**Electric conveyor pizza oven with forced hot air**

**Who needs it**
- Takeaways, canteens and busy pizzerias without a trained pizza cook. They need every pizza baked alike while staff only load and unload.

**Output**
- At least 25 pizzas of 330 mm an hour at a 4-minute bake
- Pizzas up to 450 mm wide, food up to 80 mm tall
- Baking time set from 3 to 15 minutes, and held when the belt is loaded
- Air up to 300 °C, with top and bottom heat set separately
- For thin pizzas, the openings close down to 50 mm above the belt
- Up to 6 kg of food and pans at once, anywhere on the belt

**Place and supply**
- Floor space 2,100 x 1,350 mm, height under 1,300 mm, loading height 750 to 950 mm
- Under 250 kg; two people can move it to clean behind
- 400 V three-phase with neutral, 50 Hz, 32 A outlet
- 35 °C kitchen with flour and grease, 10 hours a day; wiped, never hosed

**Cleaning**
- Crumbs emptied daily without tools
- Kitchen staff can remove or reach everything that food drips on, with one ordinary spanner

**Safety**
- EN 60335-1 and EN 60335-2-42
- Heat goes off if the air stops moving, and above a safe limit until reset by hand
- In a 25 °C room at a 300 °C bake: outer panels under 80 °C, door grip under 85 °C

**Business**
- 300 a year
- Factory cost under 3,800 euros
- We are a sheet-metal works for catering equipment. There is no money for press dies or moulds, and two fitters do the assembly.

## Design

**What the output asks for**

Chamber length sets the output. With 800 mm inside, a 4-minute bake runs the belt at 200 mm/min. At one pizza every 340 mm that is 200 x 60 / 340 = 35 an hour. A 600 mm chamber gives 26, which leaves almost nothing for gaps in loading. The belt is 500 mm wide for the 450 mm pizza. Times of 3 to 15 minutes mean 267 down to 53 mm/min.

The hard cases are food standing on an overhanging belt end, a jammed belt, and hot steel: 800 mm of stainless grows 800 x 17e-6 x 280 = 3.8 mm at 300 °C.

**Where the fan and the controls go**

The fan space takes 260 mm and the motor guard another 165 mm. On the roof they would bring the 1,150 mm oven to about 1,575 mm. Lowering the belt to the 750 mm limit saves only 105 mm, so the fan goes behind the chamber. With its door handle the oven is then 1,235 mm deep.

A control box beyond the belt's exit would add 437 mm and make the oven about 2,185 mm long, which is too much. The box stands behind the exit overhang instead, mostly in floor space already used. Overall length is 1,830 mm.

**Even heat, top and bottom apart**

A 220 mm centrifugal wheel draws air through a grille in the wall behind the belt. It throws the air over two banks of three 2 kW heaters, and two splitters keep the banks' air apart so that each can be regulated alone. Each phase feeds one heater in each bank: 4,000 / 230 = 17.4 A. Fan and controls add about 2 A on one phase.

Four diffusers blow on the food, two from above and two through the belt. Each narrows from 90 to 28 mm in height as air leaves it, to keep the pressure even. Together they have 320 holes of 8 mm. The eight rows in each are shifted so that jet lines lie 6.25 mm apart across the belt, less than a hole's width, so no stripe is left unheated. The return grille has about four times the jets' area.

**A hot box not welded to the cold one**

Welding the chamber to the casing at the openings would be simple, but the sheet would carry heat past the wool and the 3.8 mm of growth would bow the panels. The 1.5 mm stainless chamber therefore stands on four mica spacers on two pierced rails. Slots at the front seats and 14 mm holes at the rear let it grow; they are set off centre against the growth, by half of what it comes to at 350 °C. Its sleeves stop 4 mm short of the casing, and glass braid closes the gap.

The wool is 40 mm thick. Taking 0.06 W/mK for wool and 10 W/m²K outside, a flat panel rises 1.5 / 11.5 x 275 = 36 K, to about 61 °C. With 20 mm it would reach 88 °C.

**Closing the openings**

Each end has a hooded gate, clamped by two screws in upright slots with 63 mm of travel. Lowered, the hood's lip is 39 mm above the belt. Raised, it clears the tunnel, which leaves 100 mm.

**A belt that keeps its time**

A DC motor on a plain variable voltage slows under load. This 24 V worm gearmotor carries a tachogenerator, and a small board holds the tachogenerator's voltage between 1.6 and 18 V. Full speed is 21 V and 4 rpm. Ten-tooth sprockets on a 12 mm pitch move 120 mm a turn, so the belt runs at 37 to 411 mm/min: 22 to 2 minutes.

Food and belt weigh about 88 N; at a friction of 0.4 they need 35 N of pull. The gearmotor's 3.5 N m at 19.4 mm radius gives 180 N, and the board limits the motor's current to about its rating, so a jam pulls little harder. If all 180 N pulled at the middle of the 20 mm drive shaft, it would bend it to 180 x 538 / 4 / 720 = 34 MPa; soft 303 yields at about 190.

**Drawing the conveyor out**

A conveyor fixed in the tunnel would leave the lower diffusers out of reach. This one is a welded frame that lies loose on the tunnel's sill. The motor turns it through a slotted hub and a cross pin. With the drawers out, the slot level, and one guard bolt and one stop bolt removed, the frame draws out at the exit. The diffusers' nuts are just behind the front door. All of these take a 10 mm spanner.

The entry end overhangs by 474 mm. Six kilograms at its tip tips with 59 x 0.474 = 28 N m; the frame's own 20 kg or so holds it down with about 78 N m. Crumb drawers slide on the rails' feet below both ends.

**Folding, not pressing**

At 300 a year, a 15,000 euro die spread over three years costs 17 euros an oven for each shape, and there are dozens of shapes. Sheet parts are therefore cut by laser and folded, with inside radii of one thickness, and holes kept clear of the bends. Corners that hold crumbs or wool are welded by hand.

Skins are 1 mm stainless 304. The stand is mild steel, mostly 2 mm, powder coated, because it touches neither food nor heat. The drive shaft, sprockets and coupling are turned from stainless 303 bar.

The cost aim also decides the controls: a panel temperature controller, two energy regulators and a ten-turn dial, with no screen and no software to write.

**Bought parts**

Heaters, both motors, belt, bearings, castors, wool, seals, door catches and switchgear are bought. The fan motor has a centrifugal switch in the main contactor's coil circuit, so there is no heat unless it turns. A separate thermostat cuts out at 330 to 350 °C and is reset by hand.

**Order of assembly**

The chamber is welded first and bolted to its rails over the floor wool. Wool and casing close round it, then diffusers and door go in. The body goes onto its stand and the control box onto the body. Heaters go in from the rear, followed by the fan with its panel, so they can be changed later with the box in place. The conveyor slides in, the box is wired, and gates and drawers come last.

**Check against the brief**

- **Output:** 35 an hour by belt speed; whether 12 kW keeps up is to be tested.
- **Food size:** met, 500 mm belt and 100 mm clear. The exit end is only 387 mm long, so a 450 mm pizza left there keeps its tail in the tunnel mouth and bakes on there. The exit end must grow by at least 63 mm, for which the floor space has room.
- **Baking time:** range met, 2 to 22 minutes. Holding it under load is to be tested; the gearmotor must be made to order.
- **300 °C and separate heats:** to be tested.
- **Openings:** met, 39 mm.
- **6 kg on the belt:** met for pull and tipping. Spread by a 330 mm pan over three of the 5 mm bed rods, it bends their 360 mm spans to about 20 x 360 / 8 / 12.3 = 73 MPa, where soft 304 at 300 °C yields at about 110. A smaller 6 kg dish, on two rods, is still to be worked out.
- **Floor space and heights:** met, 1,830 x 1,235 mm, 1,158 mm high with the gates raised, belt at 855 mm.
- **Mass:** estimated at 203 kg, to be weighed. Four braked castors rated 150 kg each carry it. Taking 5% for rolling resistance, a push of 203 x 9.81 x 0.05 = 100 N moves it on a level floor, which two people can manage.
- **Supply:** met, about 20 A on the fullest phase.
- **Kitchen use:** suits wiping only. The control box has open vents and is IP20, so long days in flour and grease at 35 °C are to be tested.
- **Cleaning:** partly met. The drawers empty without tools, but crumbs that fall inside the chamber land on the lower diffusers, and reaching those takes the spanner. The diffusers are one piece and must be flushed through their mouths. The conveyor lies over those crumbs and its coupling guard must stay bolted: may they wait for the spanner?
- **Heat cut-offs:** provided, to be tested. The cut-out trips at 350 °C at most; a test must show that a 300 °C bake doesn't trip it. One for 500 °C would let the fan's graphite seal pass its 450 °C rating and the chamber outgrow its seats: centred, the front ones would need 3.0 mm of slide and have 2.5 mm, the rear ones 5.6 mm and have 4 mm. At 350 °C the rear seats still need 5.6 x 330 / 480 = 3.9 mm and the front ones 2.1 mm, which would leave next to nothing for welding scatter. Set off centre by half of that, the rear holes leave 4 - 1.9 = 2.1 mm and the front slots 2.5 - 1.0 = 1.5 mm.
- **Panels under 80 °C:** met by the sum above on flat walls away from rails, fasteners and openings, but probably missed on the strip below the door, estimated at up to 92 °C, on the strip above it, which is as near the hot mouth, and on the gates and hoods, which are single sheets facing the hot tunnel air. Rails and fasteners cut into the wool, and the door's rim has only 26 mm. Both strips need a cover sheet held off by an air gap, the gates and hoods a second skin over wool; thicknesses are to be worked out and tested hot, and the door's rim, the casing's front corners, the end panels' edges round the tunnels and the floor under the rails measured with them.
- **Grip under 85 °C:** met by a sum, to be tested on a hot oven. A grip recessed in the door's underside would have a rear wall at 90 to 95 °C. The plastic bow handle stands on the door's front instead, on two welded studs, with 69 mm of wool behind its feet. That wool resists 0.069 / 0.06 = 1.15 m²K/W and the air outside 0.1, so the skin there rises 0.1 / 1.25 x 275 = 22 K, to about 47 °C. The handle adds 50 mm of depth.
- **Standards:** to be tested.
- **Cost:** not costed. Folding, the painted stand and the plain controls serve it, but parts and labour must be priced against the 3,800 euros before release. Whether two fitters can assemble 300 a year isn't shown either; their hours per oven must be worked out.

The model that follows doesn't have the cover sheets, the second skins and the longer exit end yet. They hold up its release, and so does your answer about the crumbs.

design.py (build123d, millimetres) builds the pieces and their assembly, and ends with product, the parts list, where each made piece names the folder of its shop programs. Its other words: bodies: what moves as one, the first standing still; joins: how the copies of a body hold; joints: a tree, each at 0 in the pose drawn; holds_by: the pair that keeps a setting, or hand, or load; flexible: thin and springy; stops: copies that meet at the end of a range; couples: gears, screws, belts and cables; cables: drawn only; order: each copy with the way it comes from, and how far; show: about six seconds of the product at work; comes_out: pulls right out; in_place: wound, tied or threaded where it sits; carries: the load of its use; yearly: how many are made in a year; spec: the ratings, loads, sizes and flows of such a product. Part 1 of 3:

FILE: design.py
"""Electric conveyor convection pizza oven on a castor stand: 12 kW, 400 V 3N, 500 mm belt."""
from itertools import pairwise
from math import cos, pi, radians, sin, sqrt, tan

from build123d import *


# Sheet gauges and usual holes
SKIN, WALL, STEEL, PLATE = 1, 1.5, 2, 3
LAP = 20  # flange for welds and tapping screws
PILOT, CLEAR4, CLEAR6, NUT_HOLE, STUD_HOLE, CLINCH_D = 3.2, 4.5, 6.6, 8, 9, 5.4
PANEL_HOLE = 5.5  # for tapping screws, with room for the scatter of folded sheet

# Body: its datum OVEN lies under the middle of the front face
LENGTH, DEPTH, HEIGHT, RIM = 885, 985, 512, 13
X = LENGTH / 2
WOOL = 40
DOOR_X, DOOR_Z, DOOR_T, DOOR_GAP = 438, (34, 478), 33, 2
MOUTH_X, MOUTH_Z, SEAL, SEAL_GAP = 385, (95, 420), 8, 6  # opening behind the door
PLUG_Y, PLUG_PLAY, PLUG_TAB, SLIP, PACKING = 36, 5, 120, 4, 10  # hot sheet stays SLIP clear of cool sheet, and grows freely
PLUG_X, PLUG_Z = MOUTH_X - PLUG_PLAY, (MOUTH_Z[0] + PLUG_PLAY, MOUTH_Z[1] - PLUG_PLAY)
KNUCKLE, KNUCKLE_L, HINGE_PIN, LEAF, HINGE_Z = 5, 25, 6, 14, (110, 402)
CATCH_X, CATCH_Z, CATCH_CUT = 412, (130, 382), (14, 50)
PULL_X, PULL_PITCH, PULL_OUT, PULL_FOOT = 330, 160, 50, 5  # bow handle on the door's front, where the wool is thick
BASE_RAIL, RAIL_HOLE, RAIL_PITCH, SPACER_D, SPACER_T = (860, 25), 20, 26, 25, 5  # the rails reach over the stand's crosspieces
SEAT_X, SEAT_Y, SEAT_IN, SEAT_PLAY = 370, (140, 725), 14, 14  # where the chamber stands on the base rails
HALF_GROWN = 0.0028  # half of the chamber's growth from 20 to 350 C, per mm
TUNNEL_Y, TUNNEL_W, SILL, TUNNEL_H = 384, 540, 150, 167
GATE_W, GATE_Z, GATE_LIP, GATE_TRAVEL = 548, (282, 457), 20, 63
GATE_SCREW_Y, GATE_SCREW_Z, GATE_SLOT = 238, 371, 10.5
HOOD_W, HOOD_OUT, HOOD_TOP, HOOD_H = 544, 102, 298, 42

# Chamber, fan and heaters
CX, FLOOR, ROOF = X - SKIN - WOOL, WALL + WOOL, HEIGHT - 2 * SKIN - WOOL
FRONT, AIR_Y, MID, MOTOR_Y = SKIN + WOOL, 680, SILL + TUNNEL_H / 2, DEPTH - SKIN - WOOL
GASKET, GASKET_GAP, BACK_FLANGE = 2, 1.6, 25
BACK = MOTOR_Y - STEEL - GASKET_GAP
DIFF_W, DIFF_L, DIFF_H, DIFF_SLOPE, DIFF_X, DIFF_GAP = 370, 590, 90, 6, 193, 88
NOSE_Y, NOSE_H = AIR_Y - DIFF_L, round(DIFF_H - DIFF_L * tan(radians(DIFF_SLOPE)))
NOSE_Z = (MID - DIFF_GAP - NOSE_H, MID + DIFF_GAP)  # underside of the lower and the upper noses
LUG, LUG_STUDS, LUG_STUD_Z, BEARER, COLLAR_H = (160, 48), (-60, 60), -14, (18, 24), 60
JET, JET_PITCH, JET_COUNT, JET_STEP = 8, (42, 50), (8, 10), 3
GRILLE_SLOT, GRILLE_PITCH, GRILLE_COUNT, INLET_BOX, DUCT_D, DUCT_L = (11, 140), 16, 45, (760, 60, 184), 160, 103
DUCT_Y = AIR_Y + WALL + INLET_BOX[1]
FAN_D, FAN_W, FAN_Y, FAN_GAP, BLADES, BLADE_W, BLADE_TAB, BLADE_ANGLE = 220, 76, 928, 8, 12, 30, 12, 25
FAN_SHAFT, FAN_SEAT, FAN_HUB_D, FAN_HUB_L, FAN_SPIGOT, FAN_SET = 17, 14, 30, 30, 22, 18
FAN_END = FAN_Y - MOTOR_Y - FAN_HUB_L
MOTOR_FEET, MOTOR_ARMS, MOTOR_WINDOW, GUARD_W, GUARD_H, SHAFT_SEAL = 64, 58, 200, 240, 165, (40, 6)
HEATER_L, HEATER_LEGS, HEATER_D, FIN_D, HEATER_END, HEATER_PITCH, HEATER_REST = 680, 40, 8.5, 22, 68, 60, 165
BANK_Y, BANK_Z, BANK_WINDOW = 855, (85, 382), (166, 72)
PROBE_Y, PROBE_Z, PROBE_BOSS, LEADS_Y, GROMMET_D = (790, 830), 295, 8, 880, 30

# Conveyor: its datum FRAME lies on the tunnel sill, in the middle of the belt
BELT_W, BELT_PITCH, BELT_WIRE, BELT_SPACES, BELT_RUN, TEETH = 500, 12, 1.6, 14, 139, 10
BELT_R, LINK_R = BELT_PITCH / 2 / sin(pi / TEETH), BELT_PITCH / 2 / tan(pi / TEETH)  # to the cross wires, and to the straight links between them
ROOT_R, WHEEL_R = round(BELT_R - BELT_WIRE / 2, 1), round(LINK_R - BELT_WIRE / 2, 1)
DRIVE_X, AXIS_Z = 778, 47
IDLER_X = DRIVE_X - BELT_RUN * BELT_PITCH
RAIL_X, RAIL_Y, RAIL_H, HEM, RAIL_FOOT = (-917, 831), 263, 101, 15, 32
NOTCH_X, TONGUE_H, END_TUBE = -839, 24, (25, 15)
INNER_Y, TUBE_Z, LEDGE_L = RAIL_Y - WALL, TONGUE_H - END_TUBE[1] / 2, NOTCH_X - RAIL_X[0] - END_TUBE[0]
BAR, ROD_D, ROD_X = (5, 15), 5, (-820, 730)
RETURN_BAR_X, BED_BAR_X = (-715, -360, 0, 360, 715), (-715, -540, -360, 0, 360, 540, 715)
BED_Y, RETURN_Y, ROD_TIP, ROD_DIP, ROD_BEND = (-220, -130, -40, 40, 130, 220), (-200, 0, 200), 22, 25, 10
SHAFT_D, BEARING_BORE, SHAFT_Y, FLAT, AXLE_D, TUBE_WALL, BUSH_D = 20, 15, (-274, 345), 1, 7.96, 5, 12
SHAFT_PLAY, SHAFT_CHAMFER, SHOULDER_CHAMFER, SHAFT_FILLET, AXLE_TAP, AXLE_DRILL, BUSH_SEAT = 0.04, 1, 0.5, 1.5, 12, 16, 14
GROUND_D, JOURNAL_D, FLAT_AT = SHAFT_D - SHAFT_PLAY, BEARING_BORE - SHAFT_PLAY, SHAFT_D / 2 - FLAT
WHEEL_W, TIP_D, GAP_R, FLANK_ANGLE, HUB_L, LINK_GUIDE = 12, 44, 2.5, 30, 12, 2
SPACE = (BELT_W - BELT_WIRE) / BELT_SPACES
EDGE_Y, SHOULDER_Y = (BELT_W - WHEEL_W) / 2, BELT_W / 2 - SHAFT_FILLET
BEARING_BOLTS, BEARING_D, BEARING_T, BEARING_HOLE = 53, 43, 5, 26
YOKE_Y, YOKE_X, YOKE_BAR, ARM_H, ARM_NOSE, WAIST_X = 252.5, 26, (12, 20), 22, 14, 19
TAKE_UP_X, TAKE_UP_Y, TAKE_UP_BAR, TAKE_UP_TIP, TAKE_UP_HOLE = -805, 230, (5, 25), 9, 8.5
COUPLING_D, COUPLING_L, COUPLING_SLOT, COUPLING_SET, COUPLING_GAP = 40, 36, (19, 18), 27, 8
PIN_D, PIN_L, PIN_Y, PIN_LAG, MOTOR_SHAFT = 5, 35, SHAFT_Y[1] - 8, 24, 8
DRAWER_L, DRAWER_Y, DRAWER_DROP, DRAWER_RIM = (472, 375), 230, 12, 15  # entry and exit drawer
DRAWER_PULL, DRAWER_PULL_IN, DRAWER_WAY, LEAD_IN = (160, 20), 35, 5.5, (25, 5)
STOP_Y, STOP_W, STOP_LEG, STOP_DROP = 247, 28, 30, 18

# Control box and its panel
BOX_X, BOX_Y, STEP_X, STEP_Y = 880, 758, 506, 697
BOX_BACK = DEPTH - WALL
PANEL_W, PANEL_H, PANEL_Z, PANEL_WINDOW = 196, 300, 347, (148, 250)
SWITCH_AT, LAMP_AT = [(-54, 91), (17.5, -93), (54, -93)], [(-54, 53), (54, 53)]  # heat, belt, main; top, bottom
CONTROLLER_AT, KNOB_AT, DIAL_AT = (32, 91), [(-42, -6), (42, -6)], (-42, -93)
SWITCH_CUT, CONTROLLER_CUT, REGULATOR_HOLES = (28.5, 22), (71, 29), 28
SKIRT_D, GRIP_D, KNOB_H, KNOB_TURN, TICKS, TICK_R = 53, 25, 30, 300, 11, (28, 33)
CHASSIS_X, CHASSIS_Z, CHASSIS_H, CHASSIS_LIP = (515, 748), (150, 460), 17, 22
CHASSIS_Y = BOX_Y + WALL + CHASSIS_H
DIN_AT, DIN_L, TRANSFORMER_AT, BOARD_AT = (632, 230), 230, (570, 390), (685, 390)
BOARD, BOARD_HOLES, STANDOFF_D, STANDOFF_H = (90, 70, 1.6), (82, 62), 4.2, 10
COOLER_AT, COOLER_HOLES, COOLER_T, FILTER_T, FINGER_T = (720, 100), 105, 38, 8, 5
CUTOUT_AT, GLAND_AT, CAPACITOR_AT = (600, 80), (530, 900), (820, 820)
EARTH_AT = [(580, 850), (900, 200), (560, 250)]  # on box floor, oven body and box cover
BOND_AT, BOND_L, BOND_TAG, BOND_HOLE = (900, 255), 60, 50, 20  # the chamber's earth stud reaches through the wool into the box
CORD_D, GEAR_FLOAT = 16, 2.5
LOCK_D, LOCK_BORE, LOCK_T = 8, 4.3, 0.5  # serrated washer DIN 6798 A for M4

# Stand
CASTOR_H, CASTOR_D, CASTOR_W, TRAIL, CASTOR_HOLES = 128, 100, 42, 48, (80, 60)
STAND_H, INSET, LEG, RETURN, FOOT, FOOT_H = 510, 12, 122, 25, 128, 25
CROSS_H, CROSS_LOW, BOLT_IN, BOLT_PITCH, CAP_BOLT, FOOT_PLATE = 78, 59, 14, 38, 45, 6
Z0 = CASTOR_H + STAND_H
LEG_H = STAND_H - FOOT_H - PLATE
CROSS_L = (LENGTH - 2 * INSET - 2 * LEG, DEPTH - 2 * INSET - 2 * LEG)
CROSS_Z = (CROSS_LOW - FOOT_H + CROSS_H / 2, LEG_H + PLATE - CROSS_H / 2)  # above the foot
BOLT_Z = [z + s * BOLT_PITCH / 2 for z in CROSS_Z for s in (-1, 1)]

WAY = {"+x": (1, 0, 0), "-x": (-1, 0, 0), "+y": (0, 1, 0), "-y": (0, -1, 0), "+z": (0, 0, 1), "-z": (0, 0, -1)}
SIDES = {"left": (0, 0), "right": (0, 1), "front": (1, 0), "back": (1, 1), "bottom": (2, 0), "top": (2, 1)}
UP, DOWN, CUT = (Align.CENTER, Align.CENTER, Align.MIN), (Align.CENTER, Align.CENTER, Align.MAX), Mode.SUBTRACT


def about(middle, size):
    return middle - size / 2, middle + size / 2


def grid(w, h, at=(0, 0)):
    return [(x, y) for x in about(at[0], w) for y in about(at[1], h)]


def aim(point, way):
    """A place whose z points that way; on upright faces its y points up."""
    z = Vector(WAY[way])
    return Location(Plane(point, (1, 0, 0) if z.Z else (-z.Y, z.X, 0), z))


# Hole patterns that two pieces share, from the datum OVEN
GATE_SCREWS = [(y, GATE_SCREW_Z) for y in about(TUNNEL_Y, 2 * GATE_SCREW_Y)]
BOX_BOLTS = [(y, z) for y in (735, 940) for z in (30, HEIGHT - 18)]
STOP_BOLT = (TUNNEL_Y + STOP_Y, SILL - STOP_DROP)
BASE_BOLTS = grid(LENGTH - 2 * (INSET + CAP_BOLT), DEPTH - 2 * (INSET + CAP_BOLT), (0, DEPTH / 2))
BACK_STUDS = sorted([(144 * (i - 2.5), z) for i in range(6) for z in (FLOOR + 14, ROOF - 14)] + grid(2 * CX - 28, 150, (0, MID)), key=lambda p: p[1])
SEATS = [(x, y) for y in SEAT_Y for x in (-SEAT_X, SEAT_X)]
SEAT_HOLES = [(x * (1 - HALF_GROWN), y - HALF_GROWN * (y - SEAT_Y[0])) for x, y in SEATS]  # off centre, against the growth
PULL_STUDS = [(PULL_X, z) for z in about(sum(DOOR_Z) / 2, PULL_PITCH)]
REAR_SCREWS = [(x, z) for x in (11 - X, X - 11) for z in (60, 260, 460)] + [(-150, 11), (150, 11)]
GUARD_SCREWS = grid(GUARD_W + LAP, GUARD_W - 60, (0, MID))
MOTOR_SCREWS = grid(2 * MOTOR_FEET, 2 * MOTOR_FEET, (0, MID))
BANK_HEATERS, HEATER_ENDS = (-HEATER_PITCH, 0, HEATER_PITCH), [(0, y) for y in about(0, HEATER_LEGS)]
BANK_ENDS, BANK_SCREWS = [(x, y) for x in BANK_HEATERS for _, y in HEATER_ENDS], [(x, BANK_WINDOW[1] / 2 + 9) for x in about(0, 2 * HEATER_PITCH)]
BANK_PILOTS = [(BANK_Y + u, z + v) for z in BANK_Z for u, v in BANK_SCREWS]
BLADE_PLACES = [place * Rot(Z=-BLADE_ANGLE) for place in PolarLocations((FAN_D + DUCT_D) / 4, BLADES, 180 / BLADES)]
COVER_SCREWS = [(x, z) for x in (480, 660, 840) for z in (11, HEIGHT - 11)] + [(BOX_X - 11, z) for z in (170, 340)]
CHASSIS_STUDS = [(x, z) for x in (CHASSIS_X[0] + LAP, CHASSIS_X[1] - LAP) for z in (CHASSIS_Z[0] - 12, CHASSIS_Z[1] + 12)]
DIN_SCREWS, TRANSFORMER_HOLES = [(x, DIN_AT[1]) for x in about(DIN_AT[0], 150)], (54, 70)
GROMMETS = [(y, PROBE_Z) for y in (*PROBE_Y, LEADS_Y)]
CHASSIS_NUTS = DIN_SCREWS + grid(*TRANSFORMER_HOLES, TRANSFORMER_AT)
GEAR_AT, GEAR_HOLES = (DRIVE_X, SILL + AXIS_Z), grid(30, 48, (0, 11))
SHIELD_PEG, SHIELD_BOLT = ((STEP_Y + BOX_Y) / 2, SILL + 30), (DRIVE_X, SILL - 11)
PANEL_Y, PANEL_STUDS = (BOX_Y + DEPTH) / 2, grid(172, 270)


# ---- Features
def block(x, y, z, mode=Mode.ADD):
    with Locations((sum(x) / 2, sum(y) / 2, sum(z) / 2)):
        Box(*[abs(b - a) for a, b in (x, y, z)], mode=mode)


def section(axis, at):
    return {"x": Plane.YZ.offset(at), "y": Plane.XZ.offset(-at), "z": Plane.XY.offset(at)}[axis]


def holes(d, axis, at, points, deep=8):
    """Round holes along an axis through the sheet that lies at `at`."""
    with BuildSketch(section(axis, at)) as sketch:
        with Locations(*points):
            Circle(d / 2)
    extrude(sketch.sketch, deep / 2, both=True, mode=CUT)


def windows(size, axis, at, points, deep=8, slot=False):
    with BuildSketch(section(axis, at)) as sketch:
        with Locations(*points):
            SlotOverall(max(size), min(size), rotation=90 * (size[1] > size[0])) if slot else Rectangle(*size)
    extrude(sketch.sketch, deep / 2, both=True, mode=CUT)


def strip(t, axis, span, *line):
    """Sheet folded along an axis, inside radius t. The line is the face that lies outside at the first bend."""
    near = [Vector(p) for p in line]
    ways = [(b - a).normalized() for a, b in pairwise(near)]
    turns = [1 if a.cross(b).Z > 0 else -1 for a, b in pairwise(ways)]
    normals = [Vector(-w.Y, w.X) * turns[0] for w in ways]
    far = [p + (m + n) * t / (1 + m.dot(n)) for p, m, n in zip(near, normals[:1] + normals, normals + normals[-1:])]
    with BuildSketch(section(axis, span[0])) as sketch:
        Polygon(*near, *far[::-1], align=None)
        for corners, turn in zip(zip(near[1:], far[1:]), turns):
            for corner, radius in zip(corners, (2 * t, t)[::turn * turns[0]]):
                fillet(vertices().sort_by_distance(corner)[0], radius)
    extrude(sketch.sketch, span[1] - span[0], dir=WAY["+" + axis])


def pan(x, y, z, **flanges):
    """A panel with square flanges. Its thin range runs from outside to inside; a flange is a height or (height, from, to).
    Where a corner has to hold air, crumbs or wool it is welded shut; it is drawn open, as it leaves the brake"""
    box, flat = [x, y, z], [sorted(r) for r in (x, y, z)]
    thin = min(range(3), key=lambda i: flat[i][1] - flat[i][0])
    (outside, inside), t = box[thin], flat[thin][1] - flat[thin][0]
    for i, end in map(SIDES.get, flanges):
        flat[i][end] += 2 * t * (1 - 2 * end)
    block(*flat)
    for side, size in flanges.items():
        i, end = SIDES[side]
        edge, along = box[i][end], 3 - i - thin
        height, *span = size if isinstance(size, tuple) else (size, *flat[along])
        line = [(edge + 3 * t * (1 - 2 * end), outside), (edge, outside), (edge, outside + height * (inside - outside) / t)]
        strip(t, "xyz"[along], span, *[p if i < thin else p[::-1] for p in line])


def rounds(*steps, at=((0, 0),), mode=Mode.ADD):
    """Cylinders along z, each (diameter, from, to)."""
    for d, low, high in steps:
        with Locations(*[(x, y, low) for x, y in at]):
            Cylinder(d / 2, high - low, align=UP, mode=mode)


def hexagon(flats, low, high, at=((0, 0),)):
    with BuildSketch(Plane.XY.offset(low)) as sketch:
        with Locations(*at):
            RegularPolygon(flats / 2, 6, major_radius=False)
    extrude(sketch.sketch, high - low)


def turned(*outline):
    with BuildSketch(Plane.XZ) as sketch:
        Polygon(*outline, align=None)
    revolve(sketch.sketch, Axis.Z)


def set_hole(z):
    """M5 set screw hole, out along +x."""
    with Locations(aim((0, 0, z), "+x")):
        Cylinder(2.5, 30, align=UP, mode=CUT)


def tabs(points, z, length):
    """6.3 mm push-on tabs."""
    with Locations(*[(x, y, z + length / 2) for x, y in points]):
        Box(6.3, 0.8, abs(length))


# ---- Stand
def make_upright():
    with BuildPart() as p:
        strip(STEEL, "z", (0, LEG_H), (RETURN, LEG), (0, LEG), (0, 0), (LEG, 0), (LEG, RETURN))
        for axis in "xy":
            holes(CLEAR6, axis, LEG, [(BOLT_IN, z) for z in BOLT_Z])
    return p.part


def make_leg_cap():
    with BuildPart() as p:
        with BuildSketch():
            Polygon((0, 0), (LEG, 0), (LEG, RETURN), (RETURN, LEG), (0, LEG), align=None)
            fillet(vertices(), 2 * STEEL)
        extrude(amount=PLATE)
        holes(STUD_HOLE, "z", 0, [(CAP_BOLT, CAP_BOLT)])
    return p.part


def make_foot():
    with BuildPart() as p:
        pan(about(0, FOOT), about(0, FOOT), (FOOT_H, FOOT_H - STEEL), left=FOOT_H, right=FOOT_H, front=FOOT_H, back=FOOT_H)
    return p.part


def make_castor_pad():  # carries M8 weld nuts
    with BuildPart() as p:
        Box(FOOT - 2 * STEEL, FOOT - 2 * STEEL, FOOT_PLATE, align=UP)
        holes(10.5, "z", 0, grid(*CASTOR_HOLES), 2 * FOOT_PLATE)
    return p.part


def crosspiece(length):
    with BuildPart() as p:
        pan((0, length), (0, STEEL), about(0, CROSS_H), left=RETURN, right=RETURN, bottom=RETURN, top=RETURN)
        for x in (0, length):
            holes(CLEAR6, "x", x, [(BOLT_IN, z) for z in about(0, BOLT_PITCH)])
    return p.part


def make_long_crosspiece():
    return crosspiece(CROSS_L[0])


def make_side_crosspiece():
    return crosspiece(CROSS_L[1])


def make_castor_plate():
    with BuildPart() as p:
        Box(100, 85, 3, align=DOWN)
        fillet(p.edges().filter_by(Axis.Z), 7)
        holes(9, "z", 0, grid(*CASTOR_HOLES))
        rounds((60, -8, -3), (12, -16, -8), (18, -19, -16))  # race and king pin
    return p.part


CASTOR_AXLE, PEDAL_PIVOT = (-TRAIL, 0, CASTOR_D / 2 - CASTOR_H), (-56, 0, -20)


def make_castor_fork():
    with BuildPart() as p:
        with BuildSketch(Plane.XZ):
            with BuildLine():
                Polyline((-60, -80), (-60, -12), (34, -12), (34, -22))
                RadiusArc((34, -22), (-44, -90), 80)
                RadiusArc((-44, -90), (-60, -80), 12)
            make_face()
        extrude(amount=25, both=True)
        block((-60, 40), (-22.5, 22.5), (-95, -15.8), CUT)
        block((-60, -34), (-22.5, 22.5), (-20, 0), CUT)
        rounds((64, -12, -8.2))
        rounds((12.2, -20, 0), mode=CUT)
        with Locations(aim(CASTOR_AXLE, "+y")):  # axle bolt and nut
            Cylinder(5, 66)
            for side in (-1, 1):
                with Locations((0, 0, side * 28)):
                    add(make_hexagon(16, 6))
        with Locations(aim(PEDAL_PIVOT, "+y")):
            Cylinder(2.5, 50)
    return p.part


def make_hexagon(flats, height):
    with BuildPart() as p:
        hexagon(flats, -height / 2, height / 2)
    return p.part


def make_castor_wheel():
    r, w = CASTOR_D / 2, CASTOR_W / 2
    with BuildPart() as p:
        half = [(5.1, 22.3), (13, 22.3), (20, w - 3), (22, 6), (r - 10, 6), (r - 8, w), (r - 2, w)]
        turned(*half, (r, 2), (r, -2), *[(a, -b) for a, b in half[::-1]])
    return p.part


def make_castor_pedal():
    with BuildPart() as p:
        with BuildSketch(Plane.XZ):
            Polygon((5, -4), (5, 6), (-4, 8), (-30, -6), (-42, -9), (-42, -17), (-30, -15), (-6, -6), align=None)
        extrude(amount=22.3, both=True)
        with Locations(Location((-17, 0, 1), (0, -28, 0))):  # pressed hollow
            Box(22, 24, 5, mode=CUT)
        block((-45, -10), (-13, 13), (-20, -12), CUT)
        holes(5.2, "y", 0, [(0, 0)], 50)
    return p.part

# ---- Chamber
def make_base():
    with BuildPart() as p:
        pan(about(0, LENGTH - 2 * SKIN), (SKIN, DEPTH - SKIN), (0, WALL), left=LAP, right=LAP, front=LAP, back=LAP)
        holes(NUT_HOLE, "z", 0, BASE_BOLTS)
        holes(PILOT, "y", DEPTH - SKIN, REAR_SCREWS[-2:])
    return p.part


def make_base_rail():
    (length, flange), high = BASE_RAIL, WOOL - SPACER_T
    with BuildPart() as p:
        pan(about(0, length), (-SEAT_IN, WALL - SEAT_IN), (0, high), bottom=flange, top=flange)
        holes(RAIL_HOLE, "y", -SEAT_IN, [(RAIL_PITCH * i, high / 2) for i in range(-13, 14)])  # the web is pierced, to pass less heat
        holes(NUT_HOLE, "z", high, [(x, 0) for x in (-SEAT_X, SEAT_X)])
    return p.part

def chamber_half(deck, up, bank):
    """Floor or roof with half of each side wall, and flanges for the motor panel."""
    with BuildPart() as p:
        strip(WALL, "y", (FRONT + WALL, BACK - 2 * WALL), (-CX, MID), (-CX, deck), (CX, deck), (CX, MID))
        pan(about(0, 2 * CX - 8 * WALL), (AIR_Y, BACK), (deck, deck + up * WALL), back=BACK_FLANGE)
        for s in (-1, 1):
            block((s * CX, s * (CX - WALL)), (AIR_Y, BACK), (deck + up * 3 * WALL, deck + up * BACK_FLANGE))  # an ear runs on to the motor panel
            pan((s * CX, s * (CX - WALL)), (AIR_Y, BACK), sorted((deck + up * (BACK_FLANGE + 2), MID)), back=BACK_FLANGE)
        windows((TUNNEL_W, TUNNEL_H), "x", 0, [(TUNNEL_Y, MID)], LENGTH)
        holes(14.5, "x", CX, [(BANK_Y + u, bank + v) for u, v in BANK_ENDS])  # for M14 heater glands
        holes(12.5, "x", CX, [(y, PROBE_Z) for y in PROBE_Y])  # for M10 weld nuts
        holes(6, "y", BACK, BACK_STUDS)  # for M6 clinch studs of hardened stainless, flush inside
        if up > 0:  # the front seats fix the chamber's mouth; it grows sideways and to the rear
            windows((SEAT_PLAY - 3, CLEAR6), "z", deck, SEAT_HOLES[:2], slot=True)
            holes(SEAT_PLAY, "z", deck, SEAT_HOLES[2:])
    return p.part


def make_chamber_tub():
    return chamber_half(FLOOR, 1, BANK_Z[0])


def make_chamber_hood():
    return chamber_half(ROOF, -1, BANK_Z[1])


def make_chamber_front():
    with BuildPart() as p:
        block((-CX, CX), (FRONT, FRONT + WALL), (FLOOR, ROOF))
        block((-MOUTH_X, MOUTH_X), (FRONT, FRONT + WALL), MOUTH_Z, CUT)
    return p.part


def make_air_wall():
    with BuildPart() as p:
        pan(about(0, 2 * (CX - WALL)), (AIR_Y, AIR_Y + WALL), (FLOOR + WALL, ROOF - WALL), left=LAP, right=LAP, bottom=LAP, top=LAP)
        windows((DIFF_W - LAP, DIFF_H - LAP), "y", AIR_Y, grid(2 * DIFF_X, 2 * DIFF_GAP + DIFF_H, (0, MID)))
        grille = [(GRILLE_PITCH * (i - GRILLE_COUNT // 2), MID) for i in range(GRILLE_COUNT)]
        windows(GRILLE_SLOT, "y", AIR_Y, grille, slot=True)  # the return has four times the jets' area, and keeps hands from the fan
    return p.part


def make_inlet_box():
    """Gathers the returning air behind the grille."""
    w, deep, h = INLET_BOX
    with BuildPart() as p:
        pan(about(0, w), (DUCT_Y, DUCT_Y - SKIN), about(MID, h), left=deep, right=deep, bottom=deep, top=deep)
        holes(DUCT_D - 2 * SKIN, "y", DUCT_Y, [(0, MID)])
    return p.part


def make_splitter():
    """Parts the wheel's air between the lower and the upper heaters."""
    with BuildPart() as p:
        block((DUCT_D / 2, CX - WALL), (DUCT_Y, BACK - 2 * STEEL), about(0, STEEL))
        block((0, FAN_D / 2 + FAN_GAP), (DUCT_Y + DUCT_L - FAN_GAP, BACK), about(0, STEEL), CUT)
    return p.part


def make_inlet_duct():
    with BuildPart() as p:
        rounds((DUCT_D, 0, DUCT_L))
        rounds((DUCT_D - 2 * SKIN, 0, DUCT_L), mode=CUT)
    return p.part


TUNNEL, MOUTH = (TUNNEL_W, TUNNEL_H), (2 * MOUTH_X, MOUTH_Z[1] - MOUTH_Z[0])


def half_sleeve(opening):
    """Half of the sleeve that carries an opening through the insulation. It ends short of the casing."""
    y, z = opening[0] / 2 + WALL, -opening[1] / 2 - WALL
    with BuildPart() as p:
        strip(WALL, "x", (0, WOOL - SLIP), (-y, 0), (-y, z), (y, z), (y, 0))
    return p.part


def make_throat():
    return half_sleeve(TUNNEL)


def make_mouth_collar():
    return half_sleeve(MOUTH)


def grown(size, margin):
    return [v + 2 * margin for v in size]


def make_packing(opening):
    """Braid round a sleeve's end: it closes the gap to the casing, and lets the sleeve slide. The casing presses it a fifth into the wool."""
    with BuildPart() as p:
        with BuildSketch(Plane.YZ.offset(WOOL - PACKING)):
            Rectangle(*grown(opening, WALL + PACKING))
            RectangleRounded(*grown(opening, WALL), 2 * WALL, mode=CUT)
        extrude(amount=PACKING)
    return p.part


def make_heater_rest():
    with BuildPart() as p:
        strip(STEEL, "y", about(0, 2 * HEATER_PITCH + 2 * LAP), (0, LAP), (0, -STEEL), (HEATER_REST, -STEEL))
    return p.part


def make_bearer():  # carries the diffusers' noses on studs that face the door
    with BuildPart() as p:
        strip(STEEL, "x", about(0, 2 * (CX - WALL)), (0, -BEARER[1]), (0, 0), (BEARER[0], 0))
    return p.part


def make_runner():  # an upper diffuser slides in on two of these
    with BuildPart() as p:
        strip(STEEL, "y", about(0, DIFF_L - 2 * STEEL), (0, LAP), (0, 0), (LAP, 0))
    return p.part


def make_port_collar():  # the mouth of a lower diffuser hangs on it
    x = DIFF_W / 2 - 2 * SKIN
    with BuildPart() as p:
        strip(WALL, "y", (-LAP, 0), (-x, -COLLAR_H), (-x, -SKIN), (x, -SKIN), (x, -COLLAR_H))
    return p.part


def make_jet_plate():
    slope = tan(radians(DIFF_SLOPE))
    with BuildPart() as p:
        pan(about(0, DIFF_W), (-DIFF_L, 0), (0, -SKIN), left=DIFF_H, right=DIFF_H, front=NOSE_H)
        with BuildSketch(*[Plane.YZ.offset(x) for x in about(0, DIFF_W)]):  # the taper keeps the jets even across the belt
            Polygon((0, -DIFF_H), (-DIFF_L, DIFF_L * slope - DIFF_H), (-DIFF_L, -DIFF_H), align=None)
        extrude(amount=1.5 * SKIN, both=True, mode=CUT)
        (along, across), (rows, count) = JET_PITCH, JET_COUNT  # each row is set over across the belt, so that no two jets share a line
        holes(JET, "z", 0, [(along * (i - (rows - 1) / 2), TUNNEL_Y - AIR_Y + across * (j - count / 2 + (JET_STEP * i % rows + 0.5) / rows))
                            for i in range(rows) for j in range(count)])
    return p.part


def make_diffuser_back():
    with BuildPart() as p:
        block(about(0, DIFF_W - 2 * SKIN), (-round((DIFF_L - SKIN) / cos(radians(DIFF_SLOPE)) - 0.2, 1), 0), (0, SKIN))
    return p.part


def make_diffuser_lug():
    with BuildPart() as p:
        block(about(0, LUG[0]), (-WALL, 0), about(0, LUG[1]))
        holes(STUD_HOLE, "y", 0, [(x, LUG_STUD_Z) for x in LUG_STUDS])
    return p.part


def make_heater_cover():
    w, h = BANK_WINDOW
    with BuildPart() as p:
        block(about(0, w + 12), (-h / 2 - 6, h / 2 + 18), (0, SKIN))
        holes(18, "z", 0, BANK_ENDS)  # the ends move as the chamber grows
        holes(CLEAR4, "z", 0, BANK_SCREWS)
    return p.part


def make_heater():
    """It goes in from the back of the oven; its cold ends reach through the insulation. The fins are drawn as a sleeve"""
    bend = (HEATER_LEGS + HEATER_D) / 2 - HEATER_L
    with BuildPart() as p:
        with BuildSketch(Plane.XY.offset(bend)):
            with Locations(HEATER_ENDS[0]):
                Circle(HEATER_D / 2)
        revolve(axis=Axis((0, 0, bend), (1, 0, 0)), revolution_arc=180)
        rounds((FIN_D, bend, -WOOL), (HEATER_D, -WOOL, HEATER_END - 16), (14, 0, 15), (7.5, 0, HEATER_END - 8), at=HEATER_ENDS)
        hexagon(19, -5, 0, HEATER_ENDS)
        tabs(HEATER_ENDS, HEATER_END - 8, 8)
    return p.part


def make_probe():
    """Thermocouple or thermostat bulb, 6 x 200. Its M10 gland has a neck, so that the hexagon stands in the control box."""
    with BuildPart() as p:
        rounds((6, -200, WOOL + 16), (10, -PROBE_BOSS, 0), (13, 0, WOOL))
        hexagon(14, WOOL, WOOL + 8)
    return p.part


def make_motor_panel():
    with BuildPart() as p:
        block((-CX, CX), (MOTOR_Y - STEEL, MOTOR_Y), (FLOOR, ROOF))
        holes(STUD_HOLE, "y", MOTOR_Y, BACK_STUDS)
        holes(CLEAR6, "y", MOTOR_Y, MOTOR_SCREWS)
        holes(FAN_SHAFT + 3, "y", MOTOR_Y, [(0, MID)])
    return p.part


def make_back_gasket():  # the motor panel squeezes it by a fifth
    with BuildPart() as p:
        block((-CX, CX), (BACK, BACK + GASKET), (FLOOR, ROOF))
        block((BACK_FLANGE - CX, CX - BACK_FLANGE), (BACK, BACK + GASKET), (FLOOR + BACK_FLANGE, ROOF - BACK_FLANGE), CUT)
        holes(STUD_HOLE, "y", BACK, BACK_STUDS)
    return p.part


MOTOR_TAGS = [(-82, 7 * i) for i in range(-3, 4)]  # supply, capacitor, centrifugal switch, earth


def make_fan_motor():
    feet = grid(2 * MOTOR_FEET, 2 * MOTOR_FEET)
    with BuildPart() as p:
        with BuildSketch():  # four radial arms
            for angle in (45, -45):
                SlotCenterToCenter(2 * MOTOR_FEET * 2 ** 0.5, 20, rotation=angle)
        extrude(amount=4)
        rounds((16, SPACER_T - MOTOR_ARMS, 0), at=feet)
        rounds((60, 4, 14), (120, 14, 124), (130, 38, 98))
        block((-90, -50), (-26, 26), (28, 58))
        tabs(MOTOR_TAGS, 28, -9)
        rounds((6, -MOTOR_ARMS, 21 - MOTOR_ARMS), at=feet, mode=CUT)
        rounds((FAN_SHAFT + 0.1, 0, 118), mode=CUT)
    return p.part


def make_fan_shaft():  # a nut clamps the wheel against its shoulder; seen from the nut it turns anticlockwise, which tightens it
    with BuildPart() as p:
        rounds((10, FAN_END - 16, FAN_END), (FAN_SEAT - 0.02, FAN_END, FAN_Y - MOTOR_Y), (FAN_SHAFT, FAN_Y - MOTOR_Y, MOTOR_ARMS + 116))
        block((FAN_SEAT / 2 - FLAT, FAN_SEAT), (-9, 9), (FAN_END, FAN_END + 22), CUT)
        rounds((120, WOOL + 6, WOOL + 8))  # the cooling disc throws off the shaft's heat before the bearing
        with Locations(Pos(Z=WOOL + 8)), PolarLocations(40, 8):
            Box(38, 2, 7, align=UP)
    return p.part


def fan_disc(bore):
    with BuildPart() as p:
        with BuildSketch():
            Circle(FAN_D / 2)
            Circle(bore / 2, mode=CUT)
            with Locations(*BLADE_PLACES):  # the blades' tabs set their pitch and centre the ring
                Rectangle(BLADE_TAB + 0.2, STEEL + 0.2, mode=CUT)
        extrude(amount=STEEL)
    return p.part


def make_fan_disc():
    return fan_disc(FAN_SPIGOT + 0.2)


def make_fan_ring():
    return fan_disc(DUCT_D)


def make_fan_blade():
    with BuildPart() as p:
        Box(BLADE_W, STEEL, FAN_W, align=UP)
        block(about(0, BLADE_TAB), about(0, STEEL), (-STEEL, FAN_W + STEEL))
    return p.part


def make_fan_hub():
    with BuildPart() as p:
        rounds((FAN_SPIGOT, -STEEL, 0), (FAN_HUB_D, 0, FAN_HUB_L))
        rounds((FAN_SEAT, -STEEL, FAN_HUB_L), mode=CUT)
        set_hole(FAN_SET)
    return p.part


# ---- Insulation: rock wool slabs cut to templates
def make_floor_wool():
    with BuildPart() as p:
        block((4 - X, X - 4), (4, DEPTH - 12), (WALL, FLOOR))
        for y in SEAT_Y:
            block(about(0, BASE_RAIL[0]), (y - SEAT_IN, y - SEAT_IN + BASE_RAIL[1]), (0, FLOOR - SPACER_T), CUT)
        holes(SPACER_D + 1, "z", FLOOR, SEATS, WOOL)
        holes(20, "z", 0, BASE_BOLTS, WOOL)
        holes(16, "x", X, BOX_BOLTS, WOOL)
    return p.part


def make_roof_wool():
    with BuildPart() as p:
        block((SKIN - X, X - SKIN), (2 * SKIN, DEPTH - 2 * SKIN), (ROOF, ROOF + WOOL))
        holes(16, "x", X, BOX_BOLTS, WOOL)
    return p.part


def make_front_wool():
    with BuildPart() as p:
        block((-CX, CX), (SKIN, FRONT), (FLOOR, ROOF))
        for margin, deep in ((WALL, WOOL), (WALL + PACKING, 0.8 * PACKING)):
            windows(grown(MOUTH, margin), "y", SKIN, [(0, sum(MOUTH_Z) / 2)], 2 * deep)
    return p.part


def side_wool(s):
    with BuildPart() as p:
        block((s * CX, s * (CX + WOOL)), (2 * SKIN, DEPTH - 12), (FLOOR, ROOF))
        for margin, deep in ((WALL, WOOL), (WALL + PACKING, 0.8 * PACKING)):
            windows(grown(TUNNEL, margin), "x", s * (X - SKIN), [(TUNNEL_Y, MID)], 2 * deep)
        holes(20, "x", s * X, GATE_SCREWS, WOOL)
        if s > 0:
            holes(20, "x", X, [STOP_BOLT], WOOL)
            holes(8, "x", X, BANK_PILOTS, LAP)
            windows(BANK_WINDOW, "x", 0, [(BANK_Y, z) for z in BANK_Z], LENGTH)
            holes(22, "x", 0, GROMMETS[:2], LENGTH)
            holes(BOND_HOLE / 2, "x", 0, [BOND_AT], LENGTH)
            block((CX + WOOL / 2, X), (PROBE_Y[0] - LAP, DEPTH), about(PROBE_Z, WOOL), CUT)  # way for the motor's wires
            windows(grown(CATCH_CUT, 4), "y", 0, [(CATCH_X, z) for z in CATCH_Z], WOOL)
    return p.part


def make_entry_wool():
    return side_wool(-1)


def make_exit_wool():
    return side_wool(1)


def make_heater_wool():  # plugs the window through which the gland nuts are reached
    with BuildPart() as p:
        Box(*BANK_WINDOW, WOOL + SKIN, align=UP)
        rounds((26, 0, 15), (HEATER_D + 0.5, 0, WOOL + SKIN), at=BANK_ENDS, mode=CUT)
    return p.part


def make_rear_wool():
    with BuildPart() as p:
        block((-CX, CX), (MOTOR_Y, MOTOR_Y + WOOL), (FLOOR, ROOF))
        holes(FAN_SHAFT + 3, "y", MOTOR_Y, BACK_STUDS + MOTOR_SCREWS + [(0, MID)], 2 * WOOL)
        holes(SPACER_D + 1, "y", MOTOR_Y, MOTOR_SCREWS, 2 * SPACER_T)
        holes(SHAFT_SEAL[0] + 10, "y", MOTOR_Y, [(0, MID)], 2 * SHAFT_SEAL[1])
        holes(10, "y", DEPTH, GUARD_SCREWS, LAP)
        block((MOTOR_FEET + 12, CX), (DEPTH - 15, DEPTH), (MID - 20, PROBE_Z + 12), CUT)  # way for the motor's wires
    return p.part


def make_door_wool():
    tab = -SEAL_GAP - 2 * SKIN
    with BuildPart() as p:
        block((2 - DOOR_X, DOOR_X - 2), (SKIN - DOOR_GAP - DOOR_T, tab), (DOOR_Z[0] + 2, DOOR_Z[1] - 2))
        block((2 - PLUG_X, PLUG_X - 2), (tab, PLUG_Y - SKIN), (PLUG_Z[0] + 2, PLUG_Z[1] - 2))
    return p.part


# ---- Casing, door and gates
def end_panel(s):
    lap = (LAP, LAP + 1, HEIGHT - 4 * SKIN)
    with BuildPart() as p:
        pan((s * X, s * (X - SKIN)), (SKIN, DEPTH - SKIN), (0, HEIGHT), top=RIM, front=lap, back=lap)
        windows((TUNNEL_W, TUNNEL_H), "x", s * X, [(TUNNEL_Y, MID)])
        holes(NUT_HOLE, "x", s * X, GATE_SCREWS)
        holes(PILOT, "y", DEPTH, REAR_SCREWS[:-2])
        if s > 0:  # ways into the control box
            holes(NUT_HOLE, "x", X, BOX_BOLTS + [STOP_BOLT])
            holes(GROMMET_D, "x", X, GROMMETS)
            holes(BOND_HOLE, "x", X, [BOND_AT])
            windows(BANK_WINDOW, "x", X, [(BANK_Y, z) for z in BANK_Z])
            holes(PILOT, "x", X, BANK_PILOTS)
    return p.part


def make_entry_panel():
    return end_panel(-1)


def make_exit_panel():
    return end_panel(1)


TOP_RIM = (RIM, *about(0, LENGTH - 2 * RIM - 0.4))


def make_front_panel():
    with BuildPart() as p:
        pan((-X, X), (0, SKIN), (0, HEIGHT), top=TOP_RIM)
        block((-MOUTH_X, MOUTH_X), (0, SKIN), MOUTH_Z, CUT)
        windows(CATCH_CUT, "y", 0, [(CATCH_X, z) for z in CATCH_Z])
    return p.part


def make_rear_panel():
    with BuildPart() as p:
        pan((-X, X), (DEPTH, DEPTH - SKIN), (0, HEIGHT), top=TOP_RIM)
        windows((MOTOR_WINDOW, MOTOR_WINDOW), "y", DEPTH, [(0, MID)])
        holes(PANEL_HOLE, "y", DEPTH, REAR_SCREWS)
        holes(PILOT, "y", DEPTH, GUARD_SCREWS)
    return p.part


def make_top_panel():
    with BuildPart() as p:
        block(about(0, LENGTH - 5), about(DEPTH / 2, DEPTH - 5), (HEIGHT - 2 * SKIN, HEIGHT - SKIN))
    return p.part


def make_motor_guard():
    x, y = GUARD_W / 2, DEPTH + GUARD_H
    with BuildPart() as p:
        strip(SKIN, "z", about(MID, GUARD_W - 4 * SKIN), (-x - LAP, DEPTH), (SKIN - x, DEPTH), (SKIN - x, y - SKIN), (x - SKIN, y - SKIN), (x - SKIN, DEPTH), (x + LAP, DEPTH))
        pan(about(0, GUARD_W - 4 * SKIN), (y, y - SKIN), about(MID, GUARD_W), bottom=GUARD_H, top=GUARD_H)
        vents = [12 * i for i in range(-8, 9)]
        windows((6, 120), "z", MID, [(u, DEPTH + GUARD_H / 2) for u in vents], GUARD_W + 2, slot=True)
        windows((6, 120), "y", y, [(u, MID) for u in vents], slot=True)
        holes(PANEL_HOLE, "y", DEPTH, GUARD_SCREWS)
    return p.part


def make_door_skin():
    front = -DOOR_GAP - DOOR_T
    with BuildPart() as p:
        pan((-DOOR_X, DOOR_X), (front, front + SKIN), DOOR_Z, left=DOOR_T, right=DOOR_T, bottom=DOOR_T, top=DOOR_T)
    return p.part


def make_door_liner():  # ferritic, so that the catches hold it
    with BuildPart() as p:
        block((SKIN - DOOR_X, DOOR_X - SKIN), (-SEAL_GAP - SKIN, -SEAL_GAP), (DOOR_Z[0] + SKIN, DOOR_Z[1] - SKIN))
        windows(grown(MOUTH, -PLUG_PLAY / 2), "y", -SEAL_GAP, [(0, sum(MOUTH_Z) / 2)])
    return p.part


def make_door_plug():  # the door's hot face hangs in the liner by two tabs, so that it neither heats nor bows the skin
    h, tab = PLUG_Y + SEAL_GAP - SKIN, -SEAL_GAP - 2 * SKIN
    with BuildPart() as p:
        pan((-PLUG_X, PLUG_X), (PLUG_Y, PLUG_Y - SKIN), PLUG_Z, left=h, right=h, bottom=h, top=h)
        for z, out in zip(PLUG_Z, (-1, 1)):
            strip(SKIN, "x", about(0, PLUG_TAB), (0, z - out * SKIN), (tab, z - out * SKIN), (tab, z + out * LAP))
    return p.part


def make_door_seal():  # the shut door squeezes it by a quarter
    y = (-SEAL_GAP, SEAL - SEAL_GAP)
    with BuildPart() as p:  # a hollow braid with a tail that hugs the plug, drawn square, solid and at its free size
        block((-MOUTH_X - SEAL, MOUTH_X + SEAL), y, (MOUTH_Z[0] - SEAL, MOUTH_Z[1] + SEAL))
        block((-PLUG_X, PLUG_X), y, PLUG_Z, CUT)
    return p.part


def make_hinge_pin_leaf():
    with BuildPart() as p:
        rounds((2 * KNUCKLE, -KNUCKLE_L, 0), (HINGE_PIN, 0, KNUCKLE_L + 0.2), (HINGE_PIN + 2, KNUCKLE_L + 0.2, KNUCKLE_L + 2))
        block((KNUCKLE / 2, KNUCKLE), (0, LEAF), (-KNUCKLE_L, 0))
        block((KNUCKLE / 2, KNUCKLE), (KNUCKLE + 0.3, LEAF), (0, KNUCKLE_L))
    return p.part


def make_hinge_door_leaf():
    crank = X + KNUCKLE - DOOR_X
    with BuildPart() as p:
        rounds((2 * KNUCKLE, 0, KNUCKLE_L))
        block((KNUCKLE / 2, crank), (-LEAF, -1), (0, KNUCKLE_L))
        block((KNUCKLE / 2, crank), (-LEAF, -KNUCKLE - 0.3), (-KNUCKLE_L, 0))
        rounds((HINGE_PIN + 0.1, 0, KNUCKLE_L), mode=CUT)
    return p.part


def snap_body(cut, depth, panel):
    """The part of a snap-in unit behind its bezel, with a barb at each end."""
    Box(cut[0] - 0.2, cut[1] - 0.2, depth, align=DOWN)
    end = cut[0] / 2
    with BuildSketch(Plane.XZ) as barbs:
        Polygon((end - 1, -panel), (end + 0.5, -panel), (end - 0.1, -panel - 7), (end - 1, -panel - 7), align=None)
        mirror(about=Plane.YZ)
    extrude(barbs.sketch, 4, both=True)

def make_door_catch():
    with BuildPart() as p:
        Box(CATCH_CUT[0] + 4, CATCH_CUT[1] + 4, SEAL_GAP, align=UP)
        snap_body(CATCH_CUT, 15, SKIN)
    return p.part


def make_door_pull():  # a plastic bow handle; its feet reach out past the posts, to take the nuts
    grip = PULL_PITCH - 2 * LAP
    with BuildPart() as p:
        rounds((20, 0, PULL_OUT), at=[(0, y) for y in about(0, grip)])
        with Locations(aim((0, 0, PULL_OUT - 11), "+y")):
            Cylinder(8, grip)
        fillet(p.edges().group_by(Axis.Z)[-1], 2)
        with BuildSketch():
            with Locations(*[(0, y) for y in about(0, grip + LAP)]):
                RectangleRounded(22, 2 * LAP + 2, 4)
        extrude(amount=PULL_FOOT)
        rounds((STUD_HOLE, 0, PULL_FOOT), at=[(0, y) for y in about(0, PULL_PITCH)], mode=CUT)
    return p.part

def make_gate():
    with BuildPart() as p:
        pan((0, WALL), about(0, GATE_W), GATE_Z, top=GATE_LIP)
        windows((GATE_SLOT, GATE_TRAVEL + 6), "x", 0, [(y, GATE_SCREW_Z - GATE_TRAVEL / 2) for y in about(0, 2 * GATE_SCREW_Y)], slot=True)
    return p.part


def make_gate_hood():
    with BuildPart() as p:
        pan((WALL, HOOD_OUT), about(0, HOOD_W), (HOOD_TOP, HOOD_TOP - SKIN), left=HOOD_TOP - GATE_Z[0], right=HOOD_H, front=HOOD_H, back=HOOD_H)
    return p.part


# ---- Conveyor
def make_front_rail():
    y = -RAIL_Y
    with BuildPart() as p:
        pan(RAIL_X, (y, y + WALL), (0, RAIL_H - 2 * WALL), bottom=RAIL_FOOT)
        block((RAIL_X[0], NOTCH_X), (y, y + WALL), (TONGUE_H, RAIL_H), CUT)
        with BuildSketch(Plane.YZ.offset(NOTCH_X)):  # hem, folded outward
            with Locations((y - WALL, RAIL_H - 2 * WALL)):
                Circle(2 * WALL)
                Circle(WALL, mode=CUT)
                Rectangle(RAIL_H, RAIL_H, align=(Align.CENTER, Align.MAX), mode=CUT)
            with Locations((y - 3 * WALL, RAIL_H - HEM)):
                Rectangle(WALL, HEM - 2 * WALL, align=Align.MIN)
        extrude(amount=RAIL_X[1] - NOTCH_X)
        with BuildSketch():  # the foot's ends are tapered to lead the drawers in
            for x, way in zip(RAIL_X, (1, -1)):
                Polygon((x, y + RAIL_FOOT), (x, y + RAIL_FOOT - LEAD_IN[1]), (x + way * LEAD_IN[0], y + RAIL_FOOT), align=None)
        extrude(amount=WALL, both=True, mode=CUT)
        holes(BEARING_HOLE, "y", y, [(DRIVE_X, AXIS_Z)])
        holes(CLEAR6, "y", y, [(x, AXIS_Z) for x in about(DRIVE_X, BEARING_BOLTS)])
    return p.part


def make_rear_rail():
    return mirror(make_front_rail(), Plane.XZ)


def make_end_plate():
    with BuildPart() as p:  # the drawer passes under it
        pan((RAIL_X[1], RAIL_X[1] - WALL), (-INNER_Y, INNER_Y), (DRAWER_WAY, RAIL_H - HEM), front=HEM, back=HEM)
    return p.part


def bar(size, length):
    with BuildPart() as p:
        Box(size[0], length, size[1])
    return p.part


def box_section(length):
    with BuildPart() as p:
        with BuildSketch(Plane.XZ):
            RectangleRounded(*END_TUBE, 2 * WALL)
            offset(amount=-WALL, mode=CUT)
        extrude(amount=length / 2, both=True)
    return p.part


def make_end_tube():
    return box_section(2 * INNER_Y)


def make_yoke_ledge():  # the yoke slides on two of these
    return box_section(LEDGE_L)


def make_cross_bar():
    return bar(BAR, 2 * INNER_Y)


TAKE_UPS = [(y, 0) for y in about(0, 2 * TAKE_UP_Y)]


def make_take_up_bar():
    with BuildPart() as p:
        add(bar(TAKE_UP_BAR, 2 * INNER_Y))
        holes(9, "x", 0, TAKE_UPS)
    return p.part


def make_yoke_bar():
    with BuildPart() as p:
        add(bar(YOKE_BAR, 2 * YOKE_Y))
        holes(TAKE_UP_HOLE, "x", 0, TAKE_UPS, YOKE_BAR[0])  # it slides on the take-up rods
    return p.part


def make_yoke_arm():
    with BuildPart() as p:
        with BuildSketch():
            with Locations((-ARM_NOSE, 0)):
                Rectangle(ARM_NOSE + YOKE_X + YOKE_BAR[0], ARM_H, align=(Align.MIN, Align.CENTER))
            with Locations((WAIST_X, ARM_H / 2)):
                Rectangle(7, 8, mode=CUT)
            with Locations((WAIST_X, 0)):  # foot
                Rectangle(8, AXIS_Z - TONGUE_H, align=(Align.CENTER, Align.MAX))
            Circle(2.75, mode=CUT)
        extrude(amount=PLATE / 2, both=True)
    return p.part


def make_bed_rod():  # its ends dip, so that the belt can't catch
    dx, dz = ROD_TIP * cos(radians(ROD_DIP)), ROD_TIP * sin(radians(ROD_DIP))
    with BuildPart() as p:
        with BuildLine(Plane.XZ) as path:
            FilletPolyline((ROD_X[0] - dx, -dz), (ROD_X[0], 0), (ROD_X[1], 0), (ROD_X[1] + dx, -dz), radius=ROD_BEND)
        with BuildSketch(Plane(path.wire() @ 0, z_dir=path.wire() % 0)):
            Circle(ROD_D / 2)
        sweep()
    return p.part


def make_conveyor_stop():
    with BuildPart() as p:
        strip(STEEL, "y", about(0, STOP_W), (0, -STOP_LEG), (0, 0), (STOP_LEG, 0))
        holes(CLEAR6, "x", 0, [(0, -STOP_DROP)])
    return p.part


def drawer(length):
    y, rim = DRAWER_Y - SKIN, DRAWER_Y + DRAWER_RIM
    with BuildPart() as p:
        strip(SKIN, "x", (2 * SKIN, length - 2 * SKIN), (-rim, WALL + SKIN), (-y, WALL + SKIN), (-y, SKIN - DRAWER_DROP), (y, SKIN - DRAWER_DROP), (y, WALL + SKIN), (rim, WALL + SKIN))
        pan((0, length), about(0, 2 * y - 2 * SKIN), (-DRAWER_DROP, SKIN - DRAWER_DROP), left=DRAWER_DROP + WALL, right=DRAWER_DROP + WALL)
    return p.part


def make_entry_drawer():
    return drawer(DRAWER_L[0])


def make_exit_drawer():
    return drawer(DRAWER_L[1])


def make_drawer_pull():  # under the drawer's outer end
    with BuildPart() as p:
        strip(WALL, "y", about(0, DRAWER_PULL[0]), (-LAP, 0), (0, 0), (0, -DRAWER_PULL[1]))
    return p.part


PIN = Pos(Z=PIN_Y) * Rot(Z=-PIN_LAG) * Rot(X=90)  # on the drive shaft; its z runs along the pin


def shaft_flat():
    """The set screws of sprockets and wheels bear on it, so the teeth stand in line."""
    block((FLAT_AT, SHAFT_D), (-SHAFT_D, SHAFT_D), about(0, BELT_W), CUT)


def make_drive_shaft():  # thick between the bearings, where the belt bends it
    with BuildPart() as p:  # the long journal's centre hole isn't drawn
        rounds((JOURNAL_D, *SHAFT_Y))
        chamfer(p.edges().filter_by(GeomType.CIRCLE), SHAFT_CHAMFER)
        rounds((GROUND_D, -SHOULDER_Y, SHOULDER_Y))
        fillet(p.edges(Select.LAST).filter_by(GeomType.CIRCLE).group_by(SortBy.RADIUS)[0], SHAFT_FILLET)
        chamfer(p.edges().filter_by(GeomType.CIRCLE).group_by(SortBy.RADIUS)[-1], SHOULDER_CHAMFER)
        shaft_flat()
        with Locations(PIN):
            Hole(PIN_D / 2)
    return p.part


def make_drive_pin():
    with BuildPart() as p:
        Cylinder(PIN_D / 2, PIN_L)
        Hole(PIN_D / 2 - 1)
        block((-0.3, 0.3), (0, PIN_D), about(0, PIN_L), CUT)
    return p.part


def make_idler_axle():
    with BuildPart() as p:
        rounds((AXLE_D, -YOKE_Y, YOKE_Y))
        for z in (-YOKE_Y, YOKE_Y):
            holes(5, "z", z, [(0, 0)], 2 * AXLE_TAP)
            holes(4.2, "z", z, [(0, 0)], 2 * AXLE_DRILL)
    return p.part


def make_idler_tube():
    with BuildPart() as p:
        rounds((GROUND_D, *about(0, BELT_W)))
        holes(SHAFT_D - 2 * TUBE_WALL, "z", 0, [(0, 0)], BELT_W)
        for z in about(0, BELT_W):
            holes(BUSH_D, "z", z, [(0, 0)], 2 * BUSH_SEAT)
        shaft_flat()
    return p.part


def make_sprocket():
    with BuildPart() as p:
        with BuildSketch():
            Circle(TIP_D / 2)
            for angle in (-FLANK_ANGLE, FLANK_ANGLE):  # the gaps open outward, so that the teeth let go of the wires
                with PolarLocations(ROOT_R + GAP_R, TEETH), Locations(Rot(Z=angle) * Pos(X=2)):
                    SlotCenterToCenter(4, 2 * GAP_R, mode=CUT)
        extrude(amount=WHEEL_W / 2, both=True)
        rounds((2 * WHEEL_R, WHEEL_W / 2, WHEEL_W / 2 + HUB_L))  # a line of links rides on the hub, and the teeth beside it keep the belt on track
        holes(SHAFT_D, "z", 0, [(0, 0)], 4 * WHEEL_W)
        set_hole((WHEEL_W + HUB_L) / 2)
    return p.part


def make_belt_wheel():
    with BuildPart() as p:
        Cylinder(WHEEL_R, WHEEL_W)
        Hole(SHAFT_D / 2)
        set_hole(0)
    return p.part


def make_coupling():
    """Its slot drives the shaft's cross pin, with 2 mm of room each way. With the slot level, the conveyor draws out of it"""
    with BuildPart() as p:
        rounds((COUPLING_D, 0, COUPLING_L))
        rounds((MOTOR_SHAFT, 0, COUPLING_L), mode=CUT)
        Box(COUPLING_SLOT[0], 2 * COUPLING_D, COUPLING_SLOT[1], align=UP, mode=CUT)
        set_hole(COUPLING_SET)
    return p.part
